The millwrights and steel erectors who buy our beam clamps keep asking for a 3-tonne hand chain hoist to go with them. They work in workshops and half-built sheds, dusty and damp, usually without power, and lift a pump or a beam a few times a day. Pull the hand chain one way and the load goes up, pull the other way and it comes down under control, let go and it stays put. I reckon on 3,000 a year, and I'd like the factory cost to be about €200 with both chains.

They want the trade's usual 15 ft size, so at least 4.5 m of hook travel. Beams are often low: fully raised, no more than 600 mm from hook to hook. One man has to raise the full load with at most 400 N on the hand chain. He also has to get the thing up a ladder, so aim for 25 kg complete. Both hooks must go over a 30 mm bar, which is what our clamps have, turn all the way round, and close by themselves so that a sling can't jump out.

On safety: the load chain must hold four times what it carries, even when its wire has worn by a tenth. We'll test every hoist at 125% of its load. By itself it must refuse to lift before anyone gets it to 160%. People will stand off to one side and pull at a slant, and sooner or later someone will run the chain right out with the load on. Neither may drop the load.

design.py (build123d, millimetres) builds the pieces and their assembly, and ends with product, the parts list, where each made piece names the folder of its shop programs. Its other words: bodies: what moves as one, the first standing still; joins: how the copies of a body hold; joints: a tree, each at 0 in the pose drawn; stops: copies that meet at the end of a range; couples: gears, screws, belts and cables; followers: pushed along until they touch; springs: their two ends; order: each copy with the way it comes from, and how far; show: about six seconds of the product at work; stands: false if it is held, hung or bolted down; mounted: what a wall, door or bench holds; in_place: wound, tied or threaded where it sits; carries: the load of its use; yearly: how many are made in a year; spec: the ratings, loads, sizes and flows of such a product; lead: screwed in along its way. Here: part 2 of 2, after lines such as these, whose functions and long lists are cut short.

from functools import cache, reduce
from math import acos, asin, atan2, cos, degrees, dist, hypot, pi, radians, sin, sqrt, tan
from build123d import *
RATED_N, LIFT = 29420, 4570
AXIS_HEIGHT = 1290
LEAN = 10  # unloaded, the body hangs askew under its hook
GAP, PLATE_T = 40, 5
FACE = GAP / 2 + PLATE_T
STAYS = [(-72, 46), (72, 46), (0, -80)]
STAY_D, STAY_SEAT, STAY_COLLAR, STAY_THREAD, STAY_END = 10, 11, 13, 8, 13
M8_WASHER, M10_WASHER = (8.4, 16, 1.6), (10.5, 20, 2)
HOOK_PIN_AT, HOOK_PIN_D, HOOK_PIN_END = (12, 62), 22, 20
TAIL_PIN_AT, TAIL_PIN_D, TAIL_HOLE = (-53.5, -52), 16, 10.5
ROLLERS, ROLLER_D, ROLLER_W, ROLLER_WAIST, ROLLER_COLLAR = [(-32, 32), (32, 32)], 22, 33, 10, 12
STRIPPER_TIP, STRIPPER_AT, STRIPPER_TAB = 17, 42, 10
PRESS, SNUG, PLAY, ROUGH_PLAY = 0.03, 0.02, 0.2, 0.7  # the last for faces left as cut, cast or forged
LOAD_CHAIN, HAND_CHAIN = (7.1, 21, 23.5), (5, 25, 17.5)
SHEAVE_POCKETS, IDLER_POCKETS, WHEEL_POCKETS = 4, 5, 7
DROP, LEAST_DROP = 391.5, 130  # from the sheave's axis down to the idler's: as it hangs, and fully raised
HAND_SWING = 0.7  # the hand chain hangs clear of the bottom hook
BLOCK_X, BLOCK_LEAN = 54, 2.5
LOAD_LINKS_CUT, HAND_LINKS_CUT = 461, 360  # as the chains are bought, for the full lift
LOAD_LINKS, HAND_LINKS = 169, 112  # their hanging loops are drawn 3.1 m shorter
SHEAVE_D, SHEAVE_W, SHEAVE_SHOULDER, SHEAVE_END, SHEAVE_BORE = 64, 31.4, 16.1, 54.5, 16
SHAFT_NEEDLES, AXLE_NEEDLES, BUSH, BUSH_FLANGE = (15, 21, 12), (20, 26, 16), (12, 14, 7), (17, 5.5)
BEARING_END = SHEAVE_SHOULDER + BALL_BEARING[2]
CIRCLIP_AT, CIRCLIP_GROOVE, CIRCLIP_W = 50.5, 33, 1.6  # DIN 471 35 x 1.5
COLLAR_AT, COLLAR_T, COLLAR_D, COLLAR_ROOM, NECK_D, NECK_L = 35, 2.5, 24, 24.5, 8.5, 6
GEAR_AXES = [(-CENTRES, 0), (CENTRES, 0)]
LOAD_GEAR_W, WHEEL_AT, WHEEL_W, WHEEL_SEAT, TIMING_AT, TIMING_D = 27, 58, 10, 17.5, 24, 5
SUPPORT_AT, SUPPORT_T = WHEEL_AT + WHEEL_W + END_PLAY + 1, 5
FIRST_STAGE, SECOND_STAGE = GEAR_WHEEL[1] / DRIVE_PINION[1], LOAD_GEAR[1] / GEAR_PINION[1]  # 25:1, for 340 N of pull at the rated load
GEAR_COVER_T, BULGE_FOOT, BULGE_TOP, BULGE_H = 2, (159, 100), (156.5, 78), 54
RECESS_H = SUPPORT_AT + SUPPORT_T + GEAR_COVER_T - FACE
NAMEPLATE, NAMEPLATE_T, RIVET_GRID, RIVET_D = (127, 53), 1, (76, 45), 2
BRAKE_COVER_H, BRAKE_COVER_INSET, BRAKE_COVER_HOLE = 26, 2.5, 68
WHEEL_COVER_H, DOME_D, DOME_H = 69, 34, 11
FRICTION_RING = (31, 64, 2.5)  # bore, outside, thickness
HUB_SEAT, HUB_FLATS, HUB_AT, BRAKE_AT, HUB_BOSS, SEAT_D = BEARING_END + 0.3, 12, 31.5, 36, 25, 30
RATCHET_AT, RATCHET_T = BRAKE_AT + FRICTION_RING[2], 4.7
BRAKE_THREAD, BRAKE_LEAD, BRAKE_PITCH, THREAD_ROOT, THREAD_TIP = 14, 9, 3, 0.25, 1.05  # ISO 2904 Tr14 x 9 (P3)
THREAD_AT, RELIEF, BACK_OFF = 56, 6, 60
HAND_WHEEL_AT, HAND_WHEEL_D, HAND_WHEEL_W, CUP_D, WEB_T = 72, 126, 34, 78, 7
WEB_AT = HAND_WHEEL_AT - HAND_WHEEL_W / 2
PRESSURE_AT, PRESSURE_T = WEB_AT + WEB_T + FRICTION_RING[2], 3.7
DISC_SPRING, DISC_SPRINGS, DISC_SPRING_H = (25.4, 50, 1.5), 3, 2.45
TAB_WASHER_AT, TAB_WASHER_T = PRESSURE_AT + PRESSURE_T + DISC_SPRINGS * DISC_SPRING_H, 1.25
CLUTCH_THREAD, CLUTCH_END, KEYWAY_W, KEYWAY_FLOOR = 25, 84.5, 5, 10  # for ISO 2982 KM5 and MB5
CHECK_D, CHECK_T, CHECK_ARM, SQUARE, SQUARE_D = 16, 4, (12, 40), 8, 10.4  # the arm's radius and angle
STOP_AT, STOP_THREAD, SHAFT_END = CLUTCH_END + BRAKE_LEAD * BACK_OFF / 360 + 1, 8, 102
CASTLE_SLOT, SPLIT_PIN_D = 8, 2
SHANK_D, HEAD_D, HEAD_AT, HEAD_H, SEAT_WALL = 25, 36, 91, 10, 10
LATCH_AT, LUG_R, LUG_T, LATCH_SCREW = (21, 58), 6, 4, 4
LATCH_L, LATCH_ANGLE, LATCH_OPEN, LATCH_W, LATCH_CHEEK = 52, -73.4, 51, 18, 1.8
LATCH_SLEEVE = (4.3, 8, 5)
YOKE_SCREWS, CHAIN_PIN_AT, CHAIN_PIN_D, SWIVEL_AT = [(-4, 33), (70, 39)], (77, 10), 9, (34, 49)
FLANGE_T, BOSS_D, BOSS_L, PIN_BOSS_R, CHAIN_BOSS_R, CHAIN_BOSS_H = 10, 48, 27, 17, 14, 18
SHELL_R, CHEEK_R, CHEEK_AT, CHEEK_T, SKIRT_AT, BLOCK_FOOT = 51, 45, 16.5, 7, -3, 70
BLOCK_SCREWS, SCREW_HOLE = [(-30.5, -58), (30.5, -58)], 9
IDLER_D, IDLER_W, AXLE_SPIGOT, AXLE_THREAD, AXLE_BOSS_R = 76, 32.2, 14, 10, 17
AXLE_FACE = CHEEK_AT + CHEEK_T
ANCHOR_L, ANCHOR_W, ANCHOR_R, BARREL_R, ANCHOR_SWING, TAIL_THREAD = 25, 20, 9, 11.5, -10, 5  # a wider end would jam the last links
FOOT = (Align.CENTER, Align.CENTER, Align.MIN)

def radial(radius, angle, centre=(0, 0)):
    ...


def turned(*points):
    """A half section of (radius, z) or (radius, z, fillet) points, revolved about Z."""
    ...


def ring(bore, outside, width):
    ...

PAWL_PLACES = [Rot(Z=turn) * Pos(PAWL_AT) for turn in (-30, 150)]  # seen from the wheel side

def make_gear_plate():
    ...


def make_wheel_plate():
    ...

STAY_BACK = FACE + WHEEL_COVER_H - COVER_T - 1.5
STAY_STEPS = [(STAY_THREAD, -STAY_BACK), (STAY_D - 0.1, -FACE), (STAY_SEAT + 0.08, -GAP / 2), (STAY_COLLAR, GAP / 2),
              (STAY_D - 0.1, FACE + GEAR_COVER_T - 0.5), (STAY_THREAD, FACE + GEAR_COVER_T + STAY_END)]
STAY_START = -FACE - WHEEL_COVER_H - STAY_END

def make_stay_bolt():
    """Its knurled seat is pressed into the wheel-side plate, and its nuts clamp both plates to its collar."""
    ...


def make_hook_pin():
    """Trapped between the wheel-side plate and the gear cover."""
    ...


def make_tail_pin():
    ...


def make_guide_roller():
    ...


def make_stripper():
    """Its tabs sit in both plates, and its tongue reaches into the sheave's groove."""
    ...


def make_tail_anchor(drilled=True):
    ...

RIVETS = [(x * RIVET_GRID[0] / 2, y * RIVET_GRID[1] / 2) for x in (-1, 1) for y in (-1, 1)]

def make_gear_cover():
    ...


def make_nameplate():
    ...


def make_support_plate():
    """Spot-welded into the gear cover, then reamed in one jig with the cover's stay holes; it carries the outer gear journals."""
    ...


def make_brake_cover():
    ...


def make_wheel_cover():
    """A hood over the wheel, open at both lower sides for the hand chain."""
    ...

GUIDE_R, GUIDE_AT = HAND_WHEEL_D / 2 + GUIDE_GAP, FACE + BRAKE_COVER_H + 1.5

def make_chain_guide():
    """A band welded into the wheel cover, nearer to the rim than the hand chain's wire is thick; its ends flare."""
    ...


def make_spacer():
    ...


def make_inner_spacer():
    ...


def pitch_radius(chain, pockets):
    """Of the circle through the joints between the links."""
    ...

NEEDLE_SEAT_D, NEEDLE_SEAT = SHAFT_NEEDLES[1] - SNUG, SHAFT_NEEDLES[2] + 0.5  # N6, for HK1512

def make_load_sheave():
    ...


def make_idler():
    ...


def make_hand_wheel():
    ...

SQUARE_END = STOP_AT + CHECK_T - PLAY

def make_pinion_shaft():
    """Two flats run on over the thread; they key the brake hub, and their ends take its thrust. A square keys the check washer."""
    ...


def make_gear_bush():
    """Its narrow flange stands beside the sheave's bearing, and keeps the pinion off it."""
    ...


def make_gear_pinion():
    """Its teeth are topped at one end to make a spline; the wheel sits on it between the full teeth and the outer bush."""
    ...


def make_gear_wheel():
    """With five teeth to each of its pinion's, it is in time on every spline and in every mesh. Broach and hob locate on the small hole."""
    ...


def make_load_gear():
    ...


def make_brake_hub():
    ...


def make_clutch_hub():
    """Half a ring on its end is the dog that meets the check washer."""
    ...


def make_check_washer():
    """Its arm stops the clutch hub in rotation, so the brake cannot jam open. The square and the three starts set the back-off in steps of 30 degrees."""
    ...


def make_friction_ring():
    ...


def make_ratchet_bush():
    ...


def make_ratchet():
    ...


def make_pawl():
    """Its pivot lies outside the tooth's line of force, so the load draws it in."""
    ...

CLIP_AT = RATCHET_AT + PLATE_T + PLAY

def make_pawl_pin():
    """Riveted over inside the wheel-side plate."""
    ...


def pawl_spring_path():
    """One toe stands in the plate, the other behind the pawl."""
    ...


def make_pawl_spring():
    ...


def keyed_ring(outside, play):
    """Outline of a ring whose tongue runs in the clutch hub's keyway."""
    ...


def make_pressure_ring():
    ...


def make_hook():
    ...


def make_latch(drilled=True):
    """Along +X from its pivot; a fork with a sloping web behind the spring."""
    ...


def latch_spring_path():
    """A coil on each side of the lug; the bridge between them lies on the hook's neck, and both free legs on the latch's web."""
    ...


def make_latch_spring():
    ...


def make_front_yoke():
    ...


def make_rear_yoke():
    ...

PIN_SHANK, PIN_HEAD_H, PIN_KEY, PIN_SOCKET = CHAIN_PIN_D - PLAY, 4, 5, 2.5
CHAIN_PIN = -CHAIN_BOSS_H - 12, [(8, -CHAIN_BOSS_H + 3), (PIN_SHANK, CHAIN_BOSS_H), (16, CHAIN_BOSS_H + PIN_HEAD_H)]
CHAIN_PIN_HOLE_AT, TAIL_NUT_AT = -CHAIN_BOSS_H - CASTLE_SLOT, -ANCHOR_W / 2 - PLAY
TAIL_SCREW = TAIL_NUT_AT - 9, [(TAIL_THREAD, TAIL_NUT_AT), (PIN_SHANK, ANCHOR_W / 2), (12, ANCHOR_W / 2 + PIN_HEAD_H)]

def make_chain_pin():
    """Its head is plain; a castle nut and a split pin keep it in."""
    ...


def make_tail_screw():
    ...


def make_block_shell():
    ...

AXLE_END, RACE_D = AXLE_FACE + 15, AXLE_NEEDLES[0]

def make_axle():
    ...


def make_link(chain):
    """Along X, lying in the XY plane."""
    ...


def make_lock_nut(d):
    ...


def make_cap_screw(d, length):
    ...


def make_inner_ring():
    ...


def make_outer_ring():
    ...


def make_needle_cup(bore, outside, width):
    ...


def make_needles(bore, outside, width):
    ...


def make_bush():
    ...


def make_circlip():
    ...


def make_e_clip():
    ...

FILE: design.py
def make_rivet():
    grip = GEAR_COVER_T + NAMEPLATE_T
    head = [(RIVET_D / 2, 0), (1.75, 0), (1.4, 0.6), (0.8, 1.05), (0, 1.2)]
    return turned(*[(r, -grip - z) for r, z in head[::-1]], *head)


def make_disc_spring():
    """About its middle plane."""
    (bore, outside, thickness), half = DISC_SPRING, DISC_SPRING_H / 2
    return turned((outside / 2, -half), (outside / 2, thickness - half), (bore / 2, half), (bore / 2, half - thickness))


def make_tab_washer():
    with BuildPart() as washer:
        with BuildSketch():
            add(keyed_ring(32, PLAY))
            with PolarLocations(17, 13):
                Rectangle(4, 4)
        extrude(amount=TAB_WASHER_T)
        with Locations((19 - TAB_WASHER_T / 2, 0)):
            Box(TAB_WASHER_T, 4.8, 5, align=FOOT)  # bent into the nut's slot once the clutch is set; drawn bent
    return washer.part


def make_ring_nut():
    with BuildPart() as nut:
        add(turned((CLUTCH_THREAD / 2, 0), (16, 0), (19, 1.7), (19, 7), (CLUTCH_THREAD / 2, 7)))
        with PolarLocations(19, 4):
            Box(4, 5, 14, mode=Mode.SUBTRACT)
    return nut.part


def make_castle_nut():
    with BuildPart() as nut:
        with BuildSketch():
            RegularPolygon(6.5, 6, major_radius=False, rotation=30)
        extrude(amount=9.5)
        Hole(STOP_THREAD / 2)
        with Locations((0, 0, 6.5)), PolarLocations(0, 3):
            Box(20, 2.5, 3, align=FOOT, mode=Mode.SUBTRACT)
    return nut.part


def make_split_pin():
    """Along X, with its legs spread behind the nut."""
    with BuildPart() as pin:
        with BuildSketch():
            with Locations((-8.5, 0)):
                Circle(1.8)
            Polygon((-8, 0), (7.5, 0), (7.5, 5), (6.6, 5), (6.6, 0.8), (-8, 0.8), align=None)
            mirror(about=Plane.XZ)
            with Locations((-8.5, 0)):
                Circle(0.9, mode=Mode.SUBTRACT)
            Rectangle(16, 0.1, mode=Mode.SUBTRACT)
        extrude(amount=0.55, both=True)
    return pin.part


# ---- Places. In CHAIN and HOIST, z points to the gear side; in BACK, to the hand wheel.

CHAIN = Pos(Z=AXIS_HEIGHT) * Rot(X=90)
HOIST = CHAIN * Rot(Z=LEAN)
FLIP = Rot(Y=180)
BACK = HOIST * FLIP
TOP_YOKE = HOIST * Pos(HOOK_PIN_AT)
ANCHOR = HOIST * Pos(TAIL_PIN_AT) * Rot(Z=ANCHOR_SWING - LEAN)
BLOCK = CHAIN * Pos(BLOCK_X, -DROP) * Rot(Z=BLOCK_LEAN)
HOOKS = [TOP_YOKE * Pos(SWIVEL_AT) * Rot(Z=180) * Pos(Y=SEAT_WALL - HEAD_AT), BLOCK * Pos(Y=SEAT_WALL - HEAD_AT - BLOCK_FOOT) * Rot(Y=-15)]
LATCHES = [hook * Pos(LATCH_AT) * Rot(Z=LATCH_ANGLE) for hook in HOOKS]
PAWLS = [BACK * place for place in PAWL_PLACES]
PAWL_SPRINGS = [pawl * Pos(Z=FACE + 1.5) for pawl in PAWLS]


def reeve(bends, chain, count):
    """Joints of a chain, upright link first, led round bends (x, y, radius; anticlockwise if positive)."""
    ways = [atan2(b[1] - a[1], b[0] - a[0]) - asin((b[2] - a[2]) / dist(a[:2], b[:2])) for a, b in zip(bends, bends[1:])]
    track = []
    for (x, y, r), come, go in zip(bends[1:], ways, ways[1:]):
        wrap = (go - come) % (2 * pi if r > 0 else -2 * pi)
        track += [Vector(radial(r, degrees(come + wrap * k / 90) - 90, (x, y))) for k in range(91)]
    track.append(Vector(radial(1000, degrees(ways[-1]), bends[-1])))
    joints = [here := Vector(bends[0][:2])]
    for k in range(count):
        reach = chain[1] + (chain[0] if k % 2 else -chain[0])
        while (track[0] - joints[-1]).length < reach:
            here = track.pop(0)
        way, off = (track[0] - here).normalized(), here - joints[-1]
        here += way * (sqrt(reach ** 2 - off.cross(way).length ** 2) - off.dot(way))
        joints.append(here)
    return joints


def hang(bends_at, chain, count):
    """Lets the slack loop sag until the chain ends at its last point."""
    sag = 1000
    for _ in range(12):
        joints = reeve(bends := bends_at(sag), chain, count)
        sag += (joints[-1].Y - bends[-1][1]) / 2
    return joints


def bend_at(place, radius=0, rise=0):
    x, y, _ = (CHAIN.inverse() * place).position
    return x, y + rise, radius


SHEAVE_R, IDLER_R, WHEEL_R = pitch_radius(LOAD_CHAIN, SHEAVE_POCKETS), pitch_radius(LOAD_CHAIN, IDLER_POCKETS), pitch_radius(HAND_CHAIN, WHEEL_POCKETS)
CHAIN_HEAD = bend_at(TOP_YOKE * Pos(CHAIN_PIN_AT), rise=(PIN_SHANK - LOAD_CHAIN[0]) / 2)
TO_HEAD = Vector(CHAIN_HEAD) - Vector(BLOCK_X, -DROP)
FALL = TO_HEAD.normalized().rotate(Axis.Z, degrees(asin(IDLER_R / TO_HEAD.length)))  # the block climbs the anchored fall


def load_joints(lift):
    """From the yoke round idler and sheave, through the slack loop to the tail anchor."""
    wire, _, width = LOAD_CHAIN
    tail = bend_at(ANCHOR * Pos(Y=-ANCHOR_L), rise=(PIN_SHANK - wire) / 2)
    stay, barrel = bend_at(HOIST * Pos(STAYS[2]), (STAY_COLLAR + width) / 2 + 1), bend_at(ANCHOR, -BARREL_R - width / 2 - 1)
    return hang(lambda sag: [CHAIN_HEAD, (BLOCK_X + lift * FALL.X, lift * FALL.Y - DROP, -IDLER_R), stay, (0, 0, SHEAVE_R), barrel,
                             (tail[0] + 52, 90 - sag, 30), (tail[0] + 9, -sag, -22), (tail[0] - 34, 90 - sag, 30), tail], LOAD_CHAIN, LOAD_LINKS)


def heading(a, b):
    return degrees(atan2(b.Y - a.Y, b.X - a.X))


def links(joints):
    return [Pos((a + b) / 2) * Rot(Z=heading(a, b)) * Rot(X=90 * (k % 2)) for k, (a, b) in enumerate(zip(joints, joints[1:]))]


def pocket_angle(joints, centre):
    """Direction of the flat link that lies deepest in the wheel at centre."""
    middles = [(a + b) / 2 for a, b in zip(joints[1::2], joints[2::2])]
    return heading(Vector(centre), min(middles, key=lambda m: (m - Vector(centre)).length))


LOAD_JOINTS = load_joints(0)
HAND_START = (-WHEEL_R, -98, 0)
HAND_JOINTS = hang(lambda sag: [HAND_START, (0, 0, -WHEEL_R), (-1, -sag, -51), HAND_START], HAND_CHAIN, HAND_LINKS)
LOAD_PLACES = [CHAIN * link for link in links(LOAD_JOINTS)]

SHEAVE_LAG = 1.2  # degrees: the links shift to and fro in their pockets as they go round
SHEAVE_TURN = pocket_angle(LOAD_JOINTS, (0, 0)) - LEAN - 180 / SHEAVE_POCKETS - SHEAVE_LAG
GEAR_TURN = -SHEAVE_TURN * SECOND_STAGE
SHEAVE = HOIST * Rot(Z=SHEAVE_TURN)
GEARS = [HOIST * Pos(at) * Rot(Z=GEAR_TURN) for at in GEAR_AXES]
SHAFT = HOIST * Rot(Z=-GEAR_TURN * FIRST_STAGE)
BRAKE = SHAFT * FLIP
RATCHET = BACK * Rot(Z=-1.5)
IDLER = BLOCK * Rot(Z=pocket_angle(LOAD_JOINTS, (BLOCK_X, -DROP)) - BLOCK_LEAN + 180)
HAND_WHEEL = CHAIN * Pos(Z=-HAND_WHEEL_AT) * Rot(Z=pocket_angle(HAND_JOINTS, (0, 0)) + 180) * Rot(X=180)
HAND_LOOP = CHAIN * Pos(0, 30, -HAND_WHEEL_AT) * Rot(X=HAND_SWING) * Pos(Y=-30)
BEARINGS = [side * Pos(Z=SHEAVE_SHOULDER) for side in (HOIST, BACK)]
SHAFT_CUPS = [HOIST * Pos(Z=COLLAR_AT - NEEDLE_SEAT), BACK * Pos(Z=BEARING_END - NEEDLE_SEAT)]
DISCS = [BRAKE * Pos(Z=PRESSURE_AT + PRESSURE_T + (k + 0.5) * DISC_SPRING_H) * Rot(Y=180 * k) for k in range(DISC_SPRINGS)]
BLOCK_SIDES = [BLOCK, BLOCK * FLIP]
COVER_NUTS = [side * Pos(x, y, FACE + z) for side, z in ((HOIST, GEAR_COVER_T), (BACK, WHEEL_COVER_H)) for x, y in STAYS]
CASTLE_NUTS = [BRAKE * Pos(Z=STOP_AT + CHECK_T), TOP_YOKE * Pos(*CHAIN_PIN_AT, -CHAIN_BOSS_H) * FLIP]
FLANGE_SCREWS = [TOP_YOKE * Pos(at) for at in YOKE_SCREWS] + [BLOCK * Pos(at) for at in BLOCK_SCREWS]


def copies(piece, places, z=0):
    return [place * Pos(Z=z) * piece for place in places]


if __name__ == "__main__":
    assembly = Compound(children=[
        HOIST * Pos(Z=-FACE) * make_wheel_plate(),  # Wheel plate-1
        HOIST * Pos(Z=GAP / 2) * make_gear_plate(),  # Gear plate-1
        *copies(make_stay_bolt(), [HOIST * Pos(at) for at in STAYS]),  # Stay bolt
        *copies(make_guide_roller(), [HOIST * Pos(at) for at in ROLLERS]),  # Guide roller
        HOIST * Pos(-PLATE_T / 2, -STRIPPER_AT) * Rot(Y=90) * make_stripper(),  # Stripper-1
        ANCHOR * make_tail_pin(),  # Tail pin-1
        ANCHOR * make_tail_anchor(),  # Tail anchor-1
        ANCHOR * Pos(Y=-ANCHOR_L) * make_tail_screw(),  # Tail screw-1
        ANCHOR * Pos(0, -ANCHOR_L, TAIL_NUT_AT) * FLIP * make_lock_nut(TAIL_THREAD),  # Tail nut-1
        HOIST * Pos(Z=FACE) * make_gear_cover(),  # Gear cover-1
        HOIST * Pos(Z=SUPPORT_AT) * make_support_plate(),  # Support plate-1
        HOIST * Pos(Z=FACE + RECESS_H) * make_nameplate(),  # Nameplate-1
        *copies(make_rivet(), [HOIST * Pos(at) for at in RIVETS], FACE + RECESS_H + NAMEPLATE_T),  # Rivet
        *copies(make_inner_spacer(), [BACK * Pos(at) for at in STAYS], FACE),  # Inner spacer
        BACK * Pos(Z=FACE) * make_brake_cover(),  # Brake cover-1
        *copies(make_spacer(), [BACK * Pos(at) for at in STAYS], FACE + BRAKE_COVER_H),  # Spacer
        BACK * Pos(Z=FACE) * make_wheel_cover(),  # Wheel cover-1
        BACK * Pos(Z=GUIDE_AT) * make_chain_guide(),  # Chain guide-1
        *copies(ring(*M8_WASHER), COVER_NUTS),  # Cover washer
        *copies(make_lock_nut(STAY_THREAD), COVER_NUTS, M8_WASHER[2]),  # Cover nut
        SHEAVE * make_load_sheave(),  # Load sheave-1
        *copies(make_inner_ring(), BEARINGS),  # Bearing inner ring
        *copies(make_outer_ring(), BEARINGS),  # Bearing outer ring
        *copies(make_needle_cup(*SHAFT_NEEDLES), SHAFT_CUPS),  # Shaft needle cup
        *copies(make_needles(*SHAFT_NEEDLES), SHAFT_CUPS),  # Shaft needles
        SHEAVE * Pos(Z=BEARING_END) * make_load_gear(),  # Load gear-1
        SHEAVE * Pos(Z=CIRCLIP_AT + 0.05) * make_circlip(),  # Circlip-1
        SHAFT * make_pinion_shaft(),  # Pinion shaft-1
        *copies(make_gear_pinion(), GEARS),  # Gear pinion
        *copies(make_gear_wheel(), GEARS, WHEEL_AT),  # Gear wheel
        *copies(make_gear_bush(), GEARS),  # Gear bush
        *copies(make_bush(), [gear * Pos(Z=SUPPORT_AT) * FLIP for gear in GEARS]),  # Bush
        BRAKE * make_brake_hub(),  # Brake hub-1
        RATCHET * Pos(Z=RATCHET_AT) * make_ratchet(),  # Ratchet-1
        RATCHET * Pos(Z=RATCHET_AT) * make_ratchet_bush(),  # Ratchet bush-1
        *copies(make_friction_ring(), [RATCHET * Pos(Z=z) for z in (BRAKE_AT, RATCHET_AT + RATCHET_T)]),  # Brake facing
        *copies(make_pawl_pin(), PAWLS),  # Pawl pin
        *copies(make_pawl(), PAWLS, RATCHET_AT),  # Pawl
        *copies(make_pawl_spring(), PAWL_SPRINGS),  # Pawl spring
        *copies(make_e_clip(), PAWLS, CLIP_AT),  # Pawl clip
        BRAKE * make_clutch_hub(),  # Clutch hub-1
        *copies(make_friction_ring(), [BRAKE * Pos(Z=z) for z in (WEB_AT, PRESSURE_AT)], -FRICTION_RING[2]),  # Clutch ring
        HAND_WHEEL * make_hand_wheel(),  # Hand wheel-1
        BRAKE * Pos(Z=PRESSURE_AT) * make_pressure_ring(),  # Pressure ring-1
        *copies(make_disc_spring(), DISCS),  # Disc spring
        BRAKE * Pos(Z=TAB_WASHER_AT) * make_tab_washer(),  # Tab washer-1
        BRAKE * Pos(Z=TAB_WASHER_AT + TAB_WASHER_T) * make_ring_nut(),  # Ring nut-1
        BRAKE * Pos(Z=STOP_AT) * make_check_washer(),  # Check washer-1
        *copies(make_castle_nut(), CASTLE_NUTS),  # Castle nut
        *copies(make_split_pin(), CASTLE_NUTS, CASTLE_SLOT),  # Split pin
        TOP_YOKE * make_hook_pin(),  # Hook pin-1
        TOP_YOKE * make_front_yoke(),  # Front yoke-1
        TOP_YOKE * FLIP * make_rear_yoke(),  # Rear yoke-1
        TOP_YOKE * Pos(CHAIN_PIN_AT) * make_chain_pin(),  # Chain pin-1
        *copies(make_cap_screw(8, 35), [place * FLIP for place in FLANGE_SCREWS], FLANGE_T),  # Flange screw
        *copies(make_lock_nut(8), FLANGE_SCREWS, FLANGE_T),  # Flange nut
        *copies(make_block_shell(), BLOCK_SIDES),  # Block shell
        BLOCK * make_axle(),  # Axle-1
        *copies(ring(*M10_WASHER), BLOCK_SIDES, AXLE_FACE),  # Axle washer
        *copies(make_lock_nut(AXLE_THREAD), BLOCK_SIDES, AXLE_FACE + M10_WASHER[2]),  # Axle nut
        IDLER * make_idler(),  # Idler-1
        *copies(make_needle_cup(*AXLE_NEEDLES), BLOCK_SIDES),  # Axle needle cup
        *copies(make_needles(*AXLE_NEEDLES), BLOCK_SIDES),  # Axle needles
        *copies(make_hook(), HOOKS),  # Hook
        *copies(make_latch(), LATCHES),  # Latch
        *copies(make_latch_spring(), LATCHES),  # Latch spring
        *copies(ring(*LATCH_SLEEVE), [latch * Rot(Y=turn) for latch in LATCHES for turn in (0, 180)], LUG_T / 2 + 0.1),  # Latch sleeve
        *copies(make_cap_screw(LATCH_SCREW, 25), LATCHES, LATCH_W / 2),  # Latch screw
        *copies(make_lock_nut(LATCH_SCREW), [latch * FLIP for latch in LATCHES], LATCH_W / 2),  # Latch nut
        *copies(make_link(LOAD_CHAIN), LOAD_PLACES),  # Load chain
        HAND_LOOP * Part(copies(make_link(HAND_CHAIN), links(HAND_JOINTS))),  # Hand chain-1
    ])


def at(place, *offset):
    return list((place * Pos(*offset)).position if offset else place.position)


def way(place, *direction):
    return list((place * Pos(*direction)).position - place.position)


def named(piece, *numbers):
    return [f"{piece}-{n}" for n in numbers]


def made(name, material, finish, **more):
    return {name: {"folder": name.lower().replace(" ", "_"), "material": material, "finish": finish, **more}}


def bought(name, what, finish="zinc steel", material="steel", **more):
    return {name: {"bought": what, "material": material, "finish": finish, **more}}


def thread(d, pitch, start, end, male=True):
    return {"male": male, "d": d, "pitch": pitch, "from": [0, 0, start], "to": [0, 0, end]}


def hinge(name, on, moves, place, axis=(0, 0, 1), **more):
    return {"name": name, "type": "hinge", "on": on, "moves": moves, "at": at(place), "axis": way(place, *axis), **more}


def put(side, travel, *names):
    return {"put": list(names), "from": side, "travel": travel}


def torsion_spring(name, place, path, first, last, end=1):
    return {"copy": name, "from": [first, at(place, *(path @ 0))], "to": [last, at(place, *(path @ end))]}


def hook_steps(n):
    front, back = way(HOOKS[n - 1], 0, 0, 1), way(HOOKS[n - 1], 0, 0, -1)
    return {"group": f"hook {n}", "steps": [
        {"put": [f"Hook-{n}"]}, put(way(HOOKS[n - 1], 1, 0, 0), 25, f"Latch spring-{n}"),
        put(front, 15, f"Latch sleeve-{2 * n - 1}"), put(back, 15, f"Latch sleeve-{2 * n}"),
        put(way(LATCHES[n - 1], 1, 0, 0), 20, f"Latch-{n}") | {"turn": {"at": at(LATCHES[n - 1]), "axis": back, "angle": 20}},
        put(front, 30, f"Latch screw-{n}"), put(back, 15, f"Latch nut-{n}")]}


def link_angles(joints):
    headings = [0] + [heading(a, b) for a, b in zip(joints, joints[1:])] + [0]
    return [b - a for a, b in zip(headings, headings[1:])]


def wrapped(angle, period=360):
    return (angle + period / 2) % period - period / 2


SHOW_LIFTS = [3 * k for k in range(1, 36)]
POSES = [load_joints(lift) for lift in SHOW_LIFTS]
BENDS = [[wrapped(b - a) for a, b in zip(link_angles(LOAD_JOINTS), link_angles(pose))] for pose in POSES]
KNUCKLES = [k for k in range(LOAD_LINKS + 1) if any(abs(bend[k]) > 0.001 for bend in BENDS)]
RUNS = {f"run {a}": named("Load chain", *range(a + 1, b + 1)) for a, b in zip(KNUCKLES, KNUCKLES[1:])}
BIGHT = min(KNUCKLES, key=lambda k: LOAD_JOINTS[k].Y)  # here the strand that hangs from the sheave meets the one from the tail anchor


def chain_hinge(k, before, after):
    on, moves, side = (before, after, 1) if k < BIGHT else (after, before, -1)
    between_links = {"range": [-65, 65], "limp": True} if k < LOAD_LINKS else {}  # the last link hangs on the tail screw
    return hinge(f"link {k}", on, moves, CHAIN * Pos(LOAD_JOINTS[k]), (0, 0, side), slack=True, **between_links)


# The block's rise for a degree of each wheel: two links to a pocket, and the sheave shortens two falls
SHEAVE_RISE, IDLER_RISE = SHEAVE_POCKETS * LOAD_CHAIN[1] / 360, -2 * IDLER_POCKETS * LOAD_CHAIN[1] / 360
LIFTING = [{"move": {"drive": lift / SHEAVE_RISE * FIRST_STAGE * SECOND_STAGE, **{f"link {k}": bend[k] for k in KNUCKLES if k != BIGHT}},
            "seconds": 0.15, "steady": True} for lift, bend in zip(SHOW_LIFTS, BENDS)]

GEAR_SIDE, WHEEL_SIDE = [0, -1, 0], [0, 1, 0]
CASE, ALLOY, C45, SHEET = "case-hardening steel 20MnCr5", "alloy steel 42CrMo4", "steel C45", "steel DC01"
LINED = "mild steel strip with sintered bronze and PTFE lining"
YELLOW_ZINC = "brass"
GREY, BLACK, DARK = "#77797b paint", "black paint", "blackened steel"

product = {
    "name": "Hand chain hoist, 3 t", "yearly": 3000, "stands": False, "mounted": ["Hook-1"],
    "pieces": {
        **made("Gear plate", ALLOY, YELLOW_ZINC), **made("Wheel plate", ALLOY, YELLOW_ZINC), **made("Stripper", C45, YELLOW_ZINC),
        **made("Stay bolt", "bolt steel 23MnB4", DARK, threads=[thread(8, 1.25, STAY_START, -STAY_BACK), thread(8, 1.25, FACE + 2, STAY_STEPS[-1][1])]),
        **made("Guide roller", C45, YELLOW_ZINC), **made("Tail pin", ALLOY, "zinc steel"), **made("Tail anchor", ALLOY, YELLOW_ZINC),
        **made("Tail screw", "tool steel X40CrMoV5-1", DARK, threads=[thread(TAIL_THREAD, 0.8, TAIL_SCREW[0], TAIL_NUT_AT)]),
        **made("Gear cover", SHEET, GREY), **made("Support plate", "structural steel S355", GREY), **made("Wheel cover", SHEET, GREY),
        **made("Chain guide", SHEET, GREY), **made("Brake cover", SHEET, BLACK), **made("Nameplate", "aluminium 5052-H32", "aluminium"),
        **made("Spacer", "mild steel S235", "zinc steel"), **made("Inner spacer", "mild steel S235", "zinc steel"),
        **made("Load sheave", CASE, DARK), **made("Load gear", CASE, "steel"), **made("Gear pinion", CASE, "steel"), **made("Gear wheel", CASE, "steel"),
        **made("Pinion shaft", CASE, "steel", threads=[thread(STOP_THREAD, 1.25, -SHAFT_END, -SQUARE_END)]),
        **made("Gear bush", "phosphor bronze", "bronze"), **made("Check washer", C45, DARK),
        **made("Brake hub", C45, "steel"), **made("Ratchet", C45, DARK), **made("Ratchet bush", "phosphor bronze", "bronze"),
        **made("Brake facing", "bakelite", "#5a4636 plastic", folder="friction_ring"),
        **made("Clutch ring", "bakelite", "#5a4636 plastic", folder="friction_ring"),
        **made("Pawl", C45, DARK), **made("Pawl pin", "bolt steel 23MnB4", "zinc steel", set=True), **made("Pawl spring", "spring steel", DARK, flexible=True),
        **made("Clutch hub", C45, "steel", threads=[thread(CLUTCH_THREAD, 1.5, PRESSURE_AT, CLUTCH_END)]),
        **made("Hand wheel", "cast iron", BLACK), **made("Pressure ring", C45, DARK),
        **made("Hook pin", ALLOY, DARK), **made("Front yoke", ALLOY, BLACK), **made("Rear yoke", ALLOY, BLACK),
        **made("Chain pin", ALLOY, DARK, threads=[thread(8, 1.25, CHAIN_PIN[0], 3 - CHAIN_BOSS_H)]),
        **made("Block shell", ALLOY, BLACK), **made("Idler", CASE, DARK),
        **made("Axle", CASE, DARK, threads=[thread(AXLE_THREAD, 1.5, side * AXLE_FACE, side * AXLE_END) for side in (-1, 1)]),
        **made("Hook", ALLOY, BLACK), **made("Latch", C45, YELLOW_ZINC), **made("Latch spring", "spring steel", DARK, flexible=True),
        **bought("Load chain", f"load chain ISO 16872, 7.1 x 21, grade 100, zinc-plated, one length of {LOAD_LINKS_CUT} links", material="alloy steel"),
        **bought("Hand chain", f"calibrated hand chain 5 x 25, zinc-plated, one loop of {HAND_LINKS_CUT} links"),
        **bought("Bearing inner ring", "ball bearing 6007-2RS NR", "steel"), **bought("Bearing outer ring", "ball bearing 6007-2RS NR", "steel"),
        **bought("Shaft needle cup", "drawn cup needle bearing HK1512", "steel"), **bought("Shaft needles", "drawn cup needle bearing HK1512", "steel"),
        **bought("Axle needle cup", "full complement drawn cup needle bearing HN2016", "steel"), **bought("Axle needles", "full complement drawn cup needle bearing HN2016", "steel"),
        **bought("Bush", "flanged composite bush 12 x 14 x 7, flange 20", material=LINED),
        **bought("Circlip", "shaft circlip DIN 471 35 x 1.5", DARK, "spring steel", flexible=True),
        **bought("Pawl clip", "DIN6799 6", DARK, "spring steel", flexible=True),
        **bought("Rivet", "RIVET 2x3", "aluminium", "aluminium"),  # named by its grip; the shank is 6 long before it is set
        **bought("Disc spring", "disc spring 50 x 25.4 x 1.5, free height 3.1, set to 2.45, 1780 N", DARK, "spring steel 51CrV4"), **bought("Tab washer", "tab washer MB5"),
        **bought("Ring nut", "ring nut KM5, M25x1.5", threads=[thread(CLUTCH_THREAD, 1.5, 0, 7, False)]),
        **bought("Castle nut", "castle nut DIN 935 M8", threads=[thread(STOP_THREAD, 1.25, 0, 9.5, False)]),
        **bought("Split pin", "opened split pin ISO1234 2 x 20", flexible=True),
        **bought("Cover washer", "ISO7089 M8", DARK), **bought("Cover nut", "ISO7040 M8", DARK),
        **bought("Flange screw", "ISO4762 M8x35", DARK), **bought("Flange nut", "ISO7040 M8", DARK),
        **bought("Axle washer", "ISO7089 M10", DARK), **bought("Axle nut", "ISO7040 M10", DARK),
        **bought("Tail nut", "ISO7040 M5"), **bought("Latch sleeve", "round spacer M4 x 5, bore 4.3, outside 8, nylon", "black plastic", "PA6"),
        **bought("Latch screw", "ISO4762 M4x25", YELLOW_ZINC), **bought("Latch nut", "ISO10511 M4", YELLOW_ZINC)},
    "bodies": {
        "frame": ["Wheel plate-1"],
        "yoke": ["Front yoke-1", "Rear yoke-1", "Chain pin-1", "Castle nut-2", "Split pin-2", *named("Flange screw", 1, 2), *named("Flange nut", 1, 2)],
        "anchor": ["Tail anchor-1", "Tail screw-1", "Tail nut-1"],
        **{f"roller {n}": [f"Guide roller-{n}"] for n in (1, 2)},
        "shaft": ["Pinion shaft-1", *named("Shaft needles", 1, 2), "Brake hub-1", "Check washer-1", "Castle nut-1", "Split pin-1"],
        "ratchet": ["Ratchet-1", "Ratchet bush-1", *named("Brake facing", 1, 2)],
        "clutch": ["Clutch hub-1", *named("Clutch ring", 1, 2), "Pressure ring-1", *named("Disc spring", 1, 2, 3), "Tab washer-1", "Ring nut-1"],
        "hand wheel": ["Hand wheel-1"],
        "sheave": ["Load sheave-1", "Load gear-1", "Circlip-1", *named("Bearing inner ring", 1, 2), *named("Shaft needle cup", 1, 2)],
        "block": [*named("Block shell", 1, 2), "Axle-1", *named("Axle washer", 1, 2), *named("Axle nut", 1, 2), *named("Axle needles", 1, 2),
                  *named("Flange screw", 3, 4), *named("Flange nut", 3, 4)],
        "idler": ["Idler-1", *named("Axle needle cup", 1, 2)],
        **{f"gear {n}": [f"Gear pinion-{n}", f"Gear wheel-{n}"] for n in (1, 2)},
        **{f"pawl {n}": [f"Pawl-{n}"] for n in (1, 2)},
        **{f"hook {n}": [f"Hook-{n}", f"Latch spring-{n}", *named("Latch sleeve", 2 * n - 1, 2 * n)] for n in (1, 2)},
        **{f"latch {n}": [f"Latch-{n}", f"Latch screw-{n}", f"Latch nut-{n}"] for n in (1, 2)},
        **RUNS},
    "joins": [
        *[[f"Stay bolt-{n}", "Wheel plate-1", "press"] for n in (1, 2, 3)],
        *[[a, b, "linked"] for run in RUNS.values() for a, b in zip(run, run[1:])],
        ["Support plate-1", "Gear cover-1", "weld"],  # spot welds
        ["Chain guide-1", "Wheel cover-1", "weld"],  # stitches on the outside, at both mouths and at the crown
        ["Ratchet bush-1", "Ratchet-1", "press"],
        *[join for n in (1, 2) for join in (
            [f"Pawl pin-{n}", "Wheel plate-1", "stake"], [f"Brake facing-{n}", "Ratchet-1", "glue"],
            [f"Gear bush-{n}", "Gear plate-1", "press"], [f"Bush-{n}", "Support plate-1", "press"], [f"Bearing inner ring-{n}", "Load sheave-1", "press"],
            [f"Shaft needle cup-{n}", "Load sheave-1", "press"], [f"Axle needle cup-{n}", "Idler-1", "press"])]],
    "joints": [
        hinge("drive", "frame", "shaft", HOIST), hinge("sheave", "frame", "sheave", HOIST),
        {"name": "brake", "type": "screw", "on": "shaft", "moves": "clutch", "at": at(HOIST), "axis": WHEEL_SIDE, "pitch": BRAKE_LEAD, "range": [0, BACK_OFF]},
        hinge("brake slip", "shaft", "ratchet", HOIST, holds_by=["Brake facing-1", "Brake hub-1"]),
        hinge("overload slip", "clutch", "hand wheel", HOIST, holds_by=["Clutch ring-2", "Hand wheel-1"]),
        # The block hangs in the chain, and stops at the plates and at the tail anchor
        {"name": "lift", "type": "slide", "on": "frame", "moves": "block", "at": at(BLOCK), "axis": way(CHAIN, *FALL), "range": [DROP - LEAST_DROP - LIFT, DROP - LEAST_DROP]},
        hinge("yoke", "frame", "yoke", TOP_YOKE, slack=True),  # it swings 14 degrees as load comes on
        hinge("idler", "block", "idler", BLOCK),
        hinge("anchor", "frame", "anchor", ANCHOR, slack=True),  # it has no stops, and points the way the chain pulls
        *[joint for n, seat in ((1, "yoke"), (2, "block")) for joint in (
            hinge(f"gear {n}", "frame", f"gear {n}", GEARS[n - 1]), hinge(f"pawl {n}", "frame", f"pawl {n}", PAWLS[n - 1], range=[-2, 14]),
            hinge(f"roller {n}", "frame", f"roller {n}", HOIST * Pos(ROLLERS[n - 1])), hinge(f"swivel {n}", seat, f"hook {n}", HOOKS[n - 1], (0, 1, 0)),
            hinge(f"latch {n}", f"hook {n}", f"latch {n}", LATCHES[n - 1], (0, 0, -1), range=[0, LATCH_OPEN]))],
        *[chain_hinge(k, before, after) for k, before, after in zip(KNUCKLES, ["yoke", *RUNS], [*RUNS, "anchor"]) if k != BIGHT]],
    "stops": [{"joint": "brake", "at": 0, "between": ["Clutch hub-1", "Brake facing-2"]},
              {"joint": "brake", "at": BACK_OFF, "between": ["Clutch hub-1", "Check washer-1"]},
              *[{"joint": f"latch {n}", "at": 0, "between": [f"Latch-{n}", f"Hook-{n}"]} for n in (1, 2)]],
    "couples": [*[{"follows": f"gear {n}", "drive": "drive", "ratio": -1 / FIRST_STAGE, "between": [f"Gear wheel-{n}", "Pinion shaft-1"]} for n in (1, 2)],
                {"follows": "sheave", "drive": "gear 1", "ratio": -1 / SECOND_STAGE, "between": ["Load gear-1", "Gear pinion-1"]},
                {"follows": "lift", "drive": "sheave", "ratio": SHEAVE_RISE, "between": ["Idler-1", "Load sheave-1"]},  # through the load chain
                {"follows": "idler", "drive": "sheave", "ratio": SHEAVE_RISE / IDLER_RISE, "between": ["Idler-1", "Load sheave-1"]}],

    "followers": [{"joint": f"pawl {n}", "between": [f"Pawl-{n}", "Ratchet-1"], "toward": -1} for n in (1, 2)],
    "springs": [spring for n in (1, 2) for spring in (
        torsion_spring(f"Pawl spring-{n}", PAWL_SPRINGS[n - 1], pawl_spring_path(), "frame", f"pawl {n}"),
        torsion_spring(f"Latch spring-{n}", LATCHES[n - 1], latch_spring_path(), f"latch {n}", f"hook {n}", end=0.5))],
    "order": [
        {"put": ["Wheel plate-1"]}, put(WHEEL_SIDE, 20, *named("Pawl pin", 1, 2)), put(GEAR_SIDE, 100, *named("Stay bolt", 1, 2, 3)),
        {"group": "sheave", "steps": [
            {"put": ["Load sheave-1"]}, put(GEAR_SIDE, 40, "Shaft needle cup-1", "Shaft needles-1"), put(WHEEL_SIDE, 20, "Shaft needle cup-2", "Shaft needles-2"),
            put(GEAR_SIDE, 45, "Bearing inner ring-1", "Bearing outer ring-1"), put(WHEEL_SIDE, 20, "Bearing inner ring-2", "Bearing outer ring-2")]},
        put(GEAR_SIDE, 80, "@sheave", "Stripper-1"), put(GEAR_SIDE, 70, *named("Guide roller", 1, 2), "Tail pin-1"), put(GEAR_SIDE, 70, "Tail anchor-1"),
        {"group": "gear plate", "steps": [{"put": ["Gear plate-1"]}, put(GEAR_SIDE, 15, *named("Gear bush", 1, 2))]}, put(GEAR_SIDE, 40, "@gear plate"),
        put(GEAR_SIDE, 30, "Load gear-1"), put(GEAR_SIDE, 30, "Circlip-1"), put(GEAR_SIDE, 170, "Pinion shaft-1"),
        *[step for n in (1, 2) for step in (
            {"group": f"gear {n}", "steps": [{"put": [f"Gear pinion-{n}"]}, put(GEAR_SIDE, 25, f"Gear wheel-{n}")]}, put(GEAR_SIDE, 60, f"@gear {n}"))],
        hook_steps(1),
        {"group": "yoke", "steps": [{"put": ["Rear yoke-1"]}, put(GEAR_SIDE, 40, "@hook 1"), put(GEAR_SIDE, 40, "Front yoke-1"),
                                    put(WHEEL_SIDE, 50, *named("Flange screw", 1, 2)), put(GEAR_SIDE, 20, *named("Flange nut", 1, 2))]},
        put(way(HOIST, 0, 1, 0), 60, "@yoke"), put(GEAR_SIDE, 100, "Hook pin-1"),
        {"group": "gear cover", "steps": [{"put": ["Gear cover-1"]}, put(WHEEL_SIDE, 60, "Support plate-1"), put(WHEEL_SIDE, 60, *named("Bush", 1, 2)),
                                          put(GEAR_SIDE, 10, "Nameplate-1"), put(GEAR_SIDE, 10, *named("Rivet", 1, 2, 3, 4))]},
        put(GEAR_SIDE, 60, "@gear cover"), put(GEAR_SIDE, 60, *named("Cover washer", 1, 2, 3)), put(GEAR_SIDE, 60, *named("Cover nut", 1, 2, 3)),
        put(WHEEL_SIDE, 80, "Brake hub-1"),
        {"group": "ratchet", "steps": [{"put": ["Ratchet-1"]}, put(WHEEL_SIDE, 15, "Ratchet bush-1"), put(GEAR_SIDE, 10, "Brake facing-1"), put(WHEEL_SIDE, 10, "Brake facing-2")]},
        put(WHEEL_SIDE, 80, "@ratchet"), *[put(WHEEL_SIDE, 90, *named(piece, 1, 2)) for piece in ("Pawl spring", "Pawl", "Pawl clip")],
        put(WHEEL_SIDE, 90, *named("Inner spacer", 1, 2, 3)), put(WHEEL_SIDE, 90, "Brake cover-1"), put(WHEEL_SIDE, 60, *named("Spacer", 1, 2, 3)),
        {"group": "clutch", "steps": [{"put": ["Clutch hub-1"]}, *[put(WHEEL_SIDE, 40, name) for name in (
            "Clutch ring-1", "Hand wheel-1", "Clutch ring-2", "Pressure ring-1", *named("Disc spring", 1, 2, 3), "Tab washer-1", "Ring nut-1")]]},
        put(WHEEL_SIDE, 63, "@clutch") | {"lead": BRAKE_LEAD, "at": at(HOIST)},
        put(WHEEL_SIDE, 20, "Check washer-1"), put(WHEEL_SIDE, 20, "Castle nut-1"), {"put": ["Split pin-1"], "in_place": "opened"},
        {"put": ["Hand chain-1"], "in_place": "threaded"},
        {"group": "wheel cover", "steps": [{"put": ["Wheel cover-1"]}, put(GEAR_SIDE, 70, "Chain guide-1")]},
        put(WHEEL_SIDE, 90, "@wheel cover"), put(WHEEL_SIDE, 20, *named("Cover washer", 4, 5, 6)), put(WHEEL_SIDE, 20, *named("Cover nut", 4, 5, 6)),
        hook_steps(2),
        {"group": "idler", "steps": [{"put": ["Idler-1"]}, put(GEAR_SIDE, 20, "Axle needle cup-1", "Axle needles-1"), put(WHEEL_SIDE, 20, "Axle needle cup-2", "Axle needles-2")]},
        {"group": "block", "steps": [
            {"put": ["Block shell-2"]}, *[put(GEAR_SIDE, 60, name) for name in ("Axle-1", "@idler", "@hook 2", "Block shell-1", "Axle washer-1", "Axle nut-1")],
            put(WHEEL_SIDE, 20, "Axle washer-2"), put(WHEEL_SIDE, 20, "Axle nut-2"),
            put(WHEEL_SIDE, 60, *named("Flange screw", 3, 4)), put(GEAR_SIDE, 30, *named("Flange nut", 3, 4))]},
        put(GEAR_SIDE, 150, "@block"),
        # The load chain comes welded in one length and is reeved in one go
        *[{"put": named("Load chain", *range(n, LOAD_LINKS + 1, 2)), "in_place": "threaded"} for n in (1, 2)],
        put(GEAR_SIDE, 110, "Chain pin-1", "Tail screw-1"), put(WHEEL_SIDE, 100, "Castle nut-2"), {"put": ["Split pin-2"], "in_place": "opened"},
        {"put": ["Tail nut-1"], "path": [[0, 15, 0], [-70, 0, 0]]}],
    "show": [{"move": {"latch 2": LATCH_OPEN}, "seconds": 0.5}, {"move": {"latch 2": 0}, "seconds": 0.5}, *LIFTING],
    "carries": [{"on": ["Hook-2"], "newtons": RATED_N}],
    "spec": {"mates": [["Load sheave-1", "shaft seat 6007"], ["Gear plate-1", "housing seat 6007", at(HOIST, 0, 0, GAP / 2), GEAR_SIDE]],
             "loads": [{"joint": "sheave", "newton_metres": round(RATED_N / 2 * SHEAVE_R / 1000)}]},
}
